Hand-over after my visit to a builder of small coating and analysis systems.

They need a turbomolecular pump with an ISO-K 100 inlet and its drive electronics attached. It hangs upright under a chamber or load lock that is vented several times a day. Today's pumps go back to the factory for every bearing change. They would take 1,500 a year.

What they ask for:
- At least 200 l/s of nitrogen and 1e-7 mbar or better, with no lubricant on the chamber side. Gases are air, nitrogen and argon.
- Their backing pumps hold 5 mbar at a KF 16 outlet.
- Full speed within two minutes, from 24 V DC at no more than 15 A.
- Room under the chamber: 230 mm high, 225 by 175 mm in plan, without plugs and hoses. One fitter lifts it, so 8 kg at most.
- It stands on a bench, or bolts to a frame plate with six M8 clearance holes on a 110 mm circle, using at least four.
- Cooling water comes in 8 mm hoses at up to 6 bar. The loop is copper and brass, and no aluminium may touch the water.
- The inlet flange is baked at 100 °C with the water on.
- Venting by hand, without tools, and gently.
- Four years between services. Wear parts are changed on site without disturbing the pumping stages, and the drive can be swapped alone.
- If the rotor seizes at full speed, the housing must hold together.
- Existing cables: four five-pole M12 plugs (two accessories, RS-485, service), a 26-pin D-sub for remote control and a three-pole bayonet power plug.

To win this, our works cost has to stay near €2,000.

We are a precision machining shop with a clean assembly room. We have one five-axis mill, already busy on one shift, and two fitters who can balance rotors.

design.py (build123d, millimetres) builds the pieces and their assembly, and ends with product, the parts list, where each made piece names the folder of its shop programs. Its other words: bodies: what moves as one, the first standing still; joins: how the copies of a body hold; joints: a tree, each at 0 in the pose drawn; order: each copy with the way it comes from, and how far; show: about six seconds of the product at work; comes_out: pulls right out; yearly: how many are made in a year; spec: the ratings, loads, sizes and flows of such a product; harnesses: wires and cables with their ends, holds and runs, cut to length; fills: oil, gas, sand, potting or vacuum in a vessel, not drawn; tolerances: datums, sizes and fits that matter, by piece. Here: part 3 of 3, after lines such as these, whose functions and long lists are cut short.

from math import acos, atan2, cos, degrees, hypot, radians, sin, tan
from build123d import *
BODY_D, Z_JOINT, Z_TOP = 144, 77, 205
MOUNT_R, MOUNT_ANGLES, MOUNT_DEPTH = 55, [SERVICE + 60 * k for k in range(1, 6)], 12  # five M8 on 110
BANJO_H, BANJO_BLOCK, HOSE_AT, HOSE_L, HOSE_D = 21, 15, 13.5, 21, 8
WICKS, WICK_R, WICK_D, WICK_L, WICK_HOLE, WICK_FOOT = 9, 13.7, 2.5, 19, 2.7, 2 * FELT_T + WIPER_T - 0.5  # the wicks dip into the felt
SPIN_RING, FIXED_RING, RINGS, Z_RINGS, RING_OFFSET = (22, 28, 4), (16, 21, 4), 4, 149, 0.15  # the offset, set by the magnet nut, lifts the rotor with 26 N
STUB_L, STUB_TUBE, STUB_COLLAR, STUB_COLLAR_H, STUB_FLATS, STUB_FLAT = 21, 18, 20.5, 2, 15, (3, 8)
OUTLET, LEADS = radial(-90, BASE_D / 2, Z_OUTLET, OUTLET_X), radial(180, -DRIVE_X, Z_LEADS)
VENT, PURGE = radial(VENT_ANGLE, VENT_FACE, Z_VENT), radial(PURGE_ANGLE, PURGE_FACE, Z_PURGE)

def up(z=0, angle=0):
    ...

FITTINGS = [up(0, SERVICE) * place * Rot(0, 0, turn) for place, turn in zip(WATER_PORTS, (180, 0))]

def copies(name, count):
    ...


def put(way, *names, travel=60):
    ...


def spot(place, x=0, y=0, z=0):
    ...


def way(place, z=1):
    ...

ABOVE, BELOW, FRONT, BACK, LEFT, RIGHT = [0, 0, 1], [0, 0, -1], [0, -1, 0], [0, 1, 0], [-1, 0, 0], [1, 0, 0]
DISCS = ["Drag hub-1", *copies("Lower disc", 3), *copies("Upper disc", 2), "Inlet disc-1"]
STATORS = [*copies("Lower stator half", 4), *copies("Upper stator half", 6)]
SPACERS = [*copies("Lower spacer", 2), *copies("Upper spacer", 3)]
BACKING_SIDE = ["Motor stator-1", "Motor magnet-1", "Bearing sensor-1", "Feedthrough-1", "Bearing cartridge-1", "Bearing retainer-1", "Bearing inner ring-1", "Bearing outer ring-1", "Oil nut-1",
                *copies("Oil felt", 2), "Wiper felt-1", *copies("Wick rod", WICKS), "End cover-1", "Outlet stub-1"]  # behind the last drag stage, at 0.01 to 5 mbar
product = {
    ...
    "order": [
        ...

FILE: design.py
        {"group": "rotor", "steps": [
            put(ABOVE, "Shaft-1"), put(ABOVE, "Landing pin-1"), *[put(ABOVE, name) for name in copies("Turning magnet ring", RINGS)],
            *[put(ABOVE, disc, travel=100) for disc in DISCS], put(ABOVE, "Magnet keeper-1"), put(BELOW, "Drag sleeve-1", travel=90), put(BELOW, "Motor magnet-1"),
            # The whole rotor is balanced in two planes to 0.4 g mm, and trimmed at speed in the finished pump.
            put(BELOW, *copies("Balance screw", 4)[:2], travel=70), put(ABOVE, *copies("Balance screw", 4)[2:])]},
        put(ABOVE, "@rotor", travel=100),
        {"group": "cartridge", "steps": [
            put(BELOW, "Bearing cartridge-1"), put(BELOW, "Axial damping ring-1"), put(BELOW, "Radial damping ring-1"),
            put(BELOW, "Bearing inner ring-1", "Bearing outer ring-1"), put(BELOW, "Bearing retainer-1")]},
        put(BELOW, "@cartridge"), put(BELOW, "Oil nut-1"),  # to 2.5 N m, fifty times the motor's torque
        *[step for k, spacer in enumerate(SPACERS) for step in (put(BACK, STATORS[2 * k], travel=80), put(FRONT, STATORS[2 * k + 1], travel=80), put(ABOVE, spacer, travel=80))],
        put(ABOVE, "Stack spring ring-1"), put(ABOVE, "Casing O-ring-1", travel=110),
        {"group": "top", "steps": [
            put(ABOVE, "Magnet post-1"), put(BELOW, "Safety bearing-1"), put(BELOW, "Bearing keeper-1"), put(ABOVE, "Wave spring-1"),
            *[put(ABOVE, name) for name in copies("Fixed magnet ring", RINGS)], put(ABOVE, "Magnet nut-1"), put(ABOVE, "Lock nut-1"), put(ABOVE, "Casing-1", travel=130)]},
        put(ABOVE, "@top", travel=110), put(BELOW, *copies("Casing screw", 8), travel=95),  # then the magnet nut is set and locked through the spider's windows
        put(BELOW, *copies("Wick rod", WICKS)), *[put(BELOW, name) for name in ("Oil felt-2", "Wiper felt-1", "Oil felt-1", "Cover O-ring-1", "End cover-1")],
        put(BELOW, *copies("Cover screw", 3)), put(FRONT, "Outlet O-ring-1"), put(FRONT, "Outlet stub-1"),
        put(way(PURGE), "Small port O-ring-1"), put(way(PURGE), "Purge plug-1"), put(way(VENT), "Small port O-ring-2"),
        {"group": "vent", "steps": [put(way(VENT), "Vent screw-1"), put(way(VENT), "Vent knob-1")]}, put(way(VENT), "@vent"),  # the knob is moulded on
        {"group": "cooler", "steps": [put(BELOW, "Cooling ring-1"), put(BELOW, "Cooling lid-1")]}, put(BELOW, "@cooler"), put(BELOW, *copies("Cooler screw", 4)),
        *[put(way(place), f"Water fitting-{k}", f"Release collar-{k}") for k, place in enumerate(FITTINGS, 1)],
        put(BACK, "Earth washer-1"), put(BACK, "Earth screw-1"), put(BELOW, *copies("Foot", len(MOUNT_ANGLES))),
        {"group": "module", "steps": [
            put(FRONT, "Front plate-1"), *[put(FRONT, f"Socket shell-{k}", f"Socket insert-{k}") for k in range(1, 5)],
            put(BACK, "D-sub shell-1", "D-sub insert-1"), put(FRONT, *copies("Jack post", 2)),
            put(BACK, "Power inlet shell-1", "Power inlet insert-1"), put(FRONT, *copies("Inlet screw", 4)), put(FRONT, "Status lamp-1"),
            put(BACK, "Panel earth washer-1"), put(BACK, "Panel earth screw-1"), put(BACK, *copies("Board block", 2)), put(BACK, *copies("Block screw", 2)),
            put(LEFT, "Drive board-1"), put(LEFT, *copies("Board screw", 2)), put(RIGHT, *copies("Tie mount", 2))]},  # then it is wired, and tested on the bench
        {"group": "drive", "steps": [
            put(LEFT, "Drive case-1"), put(FRONT, "@module", travel=130), put(FRONT, *copies("Plate screw", 8)[:4]),  # from the open rear, the motor plug is handed out of the window
            put(BACK, "Rear plate-1"), put(BACK, *copies("Plate screw", 8)[4:])]},
        put(LEFT, "Motor plug-1"), put(LEFT, "@drive"), put(LEFT, *copies("Screw tube", 3)), put(LEFT, *copies("Drive screw", 3)),  # the plug hangs on the drive's tail
    ],
    "fills": [{"in": "Bearing cartridge-1", "of": "mineral oil", "litres": 0.004}],  # a vacuum oil, soaked into the felts
    "show": [{"light": True, "seconds": 0.5}, {"move": {"spin": 1080}, "seconds": 4, "steady": True}, {"move": {"vent": 360}, "seconds": 1}, {"move": {"vent": 0}, "seconds": 1}],
    "spec": {
        "mates": [["Casing-1", "ISO-K100 flange", spot(up(Z_TOP)), ABOVE], ["Outlet stub-1", "KF16 flange", spot(up() * OUTLET, z=STUB_L), FRONT],
                  ["Cooling ring-1", "G1/8"], ["Base-1", "G1/8"], ["Base-1", "M8"]],
        "vacuum": ["Casing-1", "Base-1", "End cover-1", "Outlet stub-1"],
        "wetted": ["Casing-1", "Base-1", "Shaft-1", *DISCS, *STATORS, *SPACERS, "Stack spring ring-1", "Casing O-ring-1", "Magnet post-1", "Magnet nut-1", "Lock nut-1", "Wave spring-1", "Magnet keeper-1",
                   *copies("Turning magnet ring", RINGS), *copies("Fixed magnet ring", RINGS), "Safety bearing-1", "Bearing keeper-1", "Landing pin-1", *copies("Balance screw", 4),
                   "Drag sleeve-1", "Outer drag stator-1", "Inner drag stator-1", *BACKING_SIDE], "meets": ["N2", "Ar", "air"],
        "mbar": 1e-7, "bake_c": 100, "range_c": [5, 40], "rpm": 60000, "volts": 24, "watts": 300, "grams": 6700,  # only the flange is baked, with the water running
        "flows": [{"of": "air", "in": spot(up(Z_TOP - 2)), "out": spot(up() * OUTLET, z=STUB_L - 4)},
                  {"of": "water", "bar": 6, "in": spot(FITTINGS[0], HOSE_L - 7, 0, HOSE_AT), "out": spot(FITTINGS[1], HOSE_L - 7, 0, HOSE_AT), "bore": 5}],
        "loads": [{"in": "Cooling ring-1", "bar": 9}, {"joint": "spin", "newton_metres": 0.1}],  # the lid's test pressure, and twice the motor's torque at full speed
    },
}
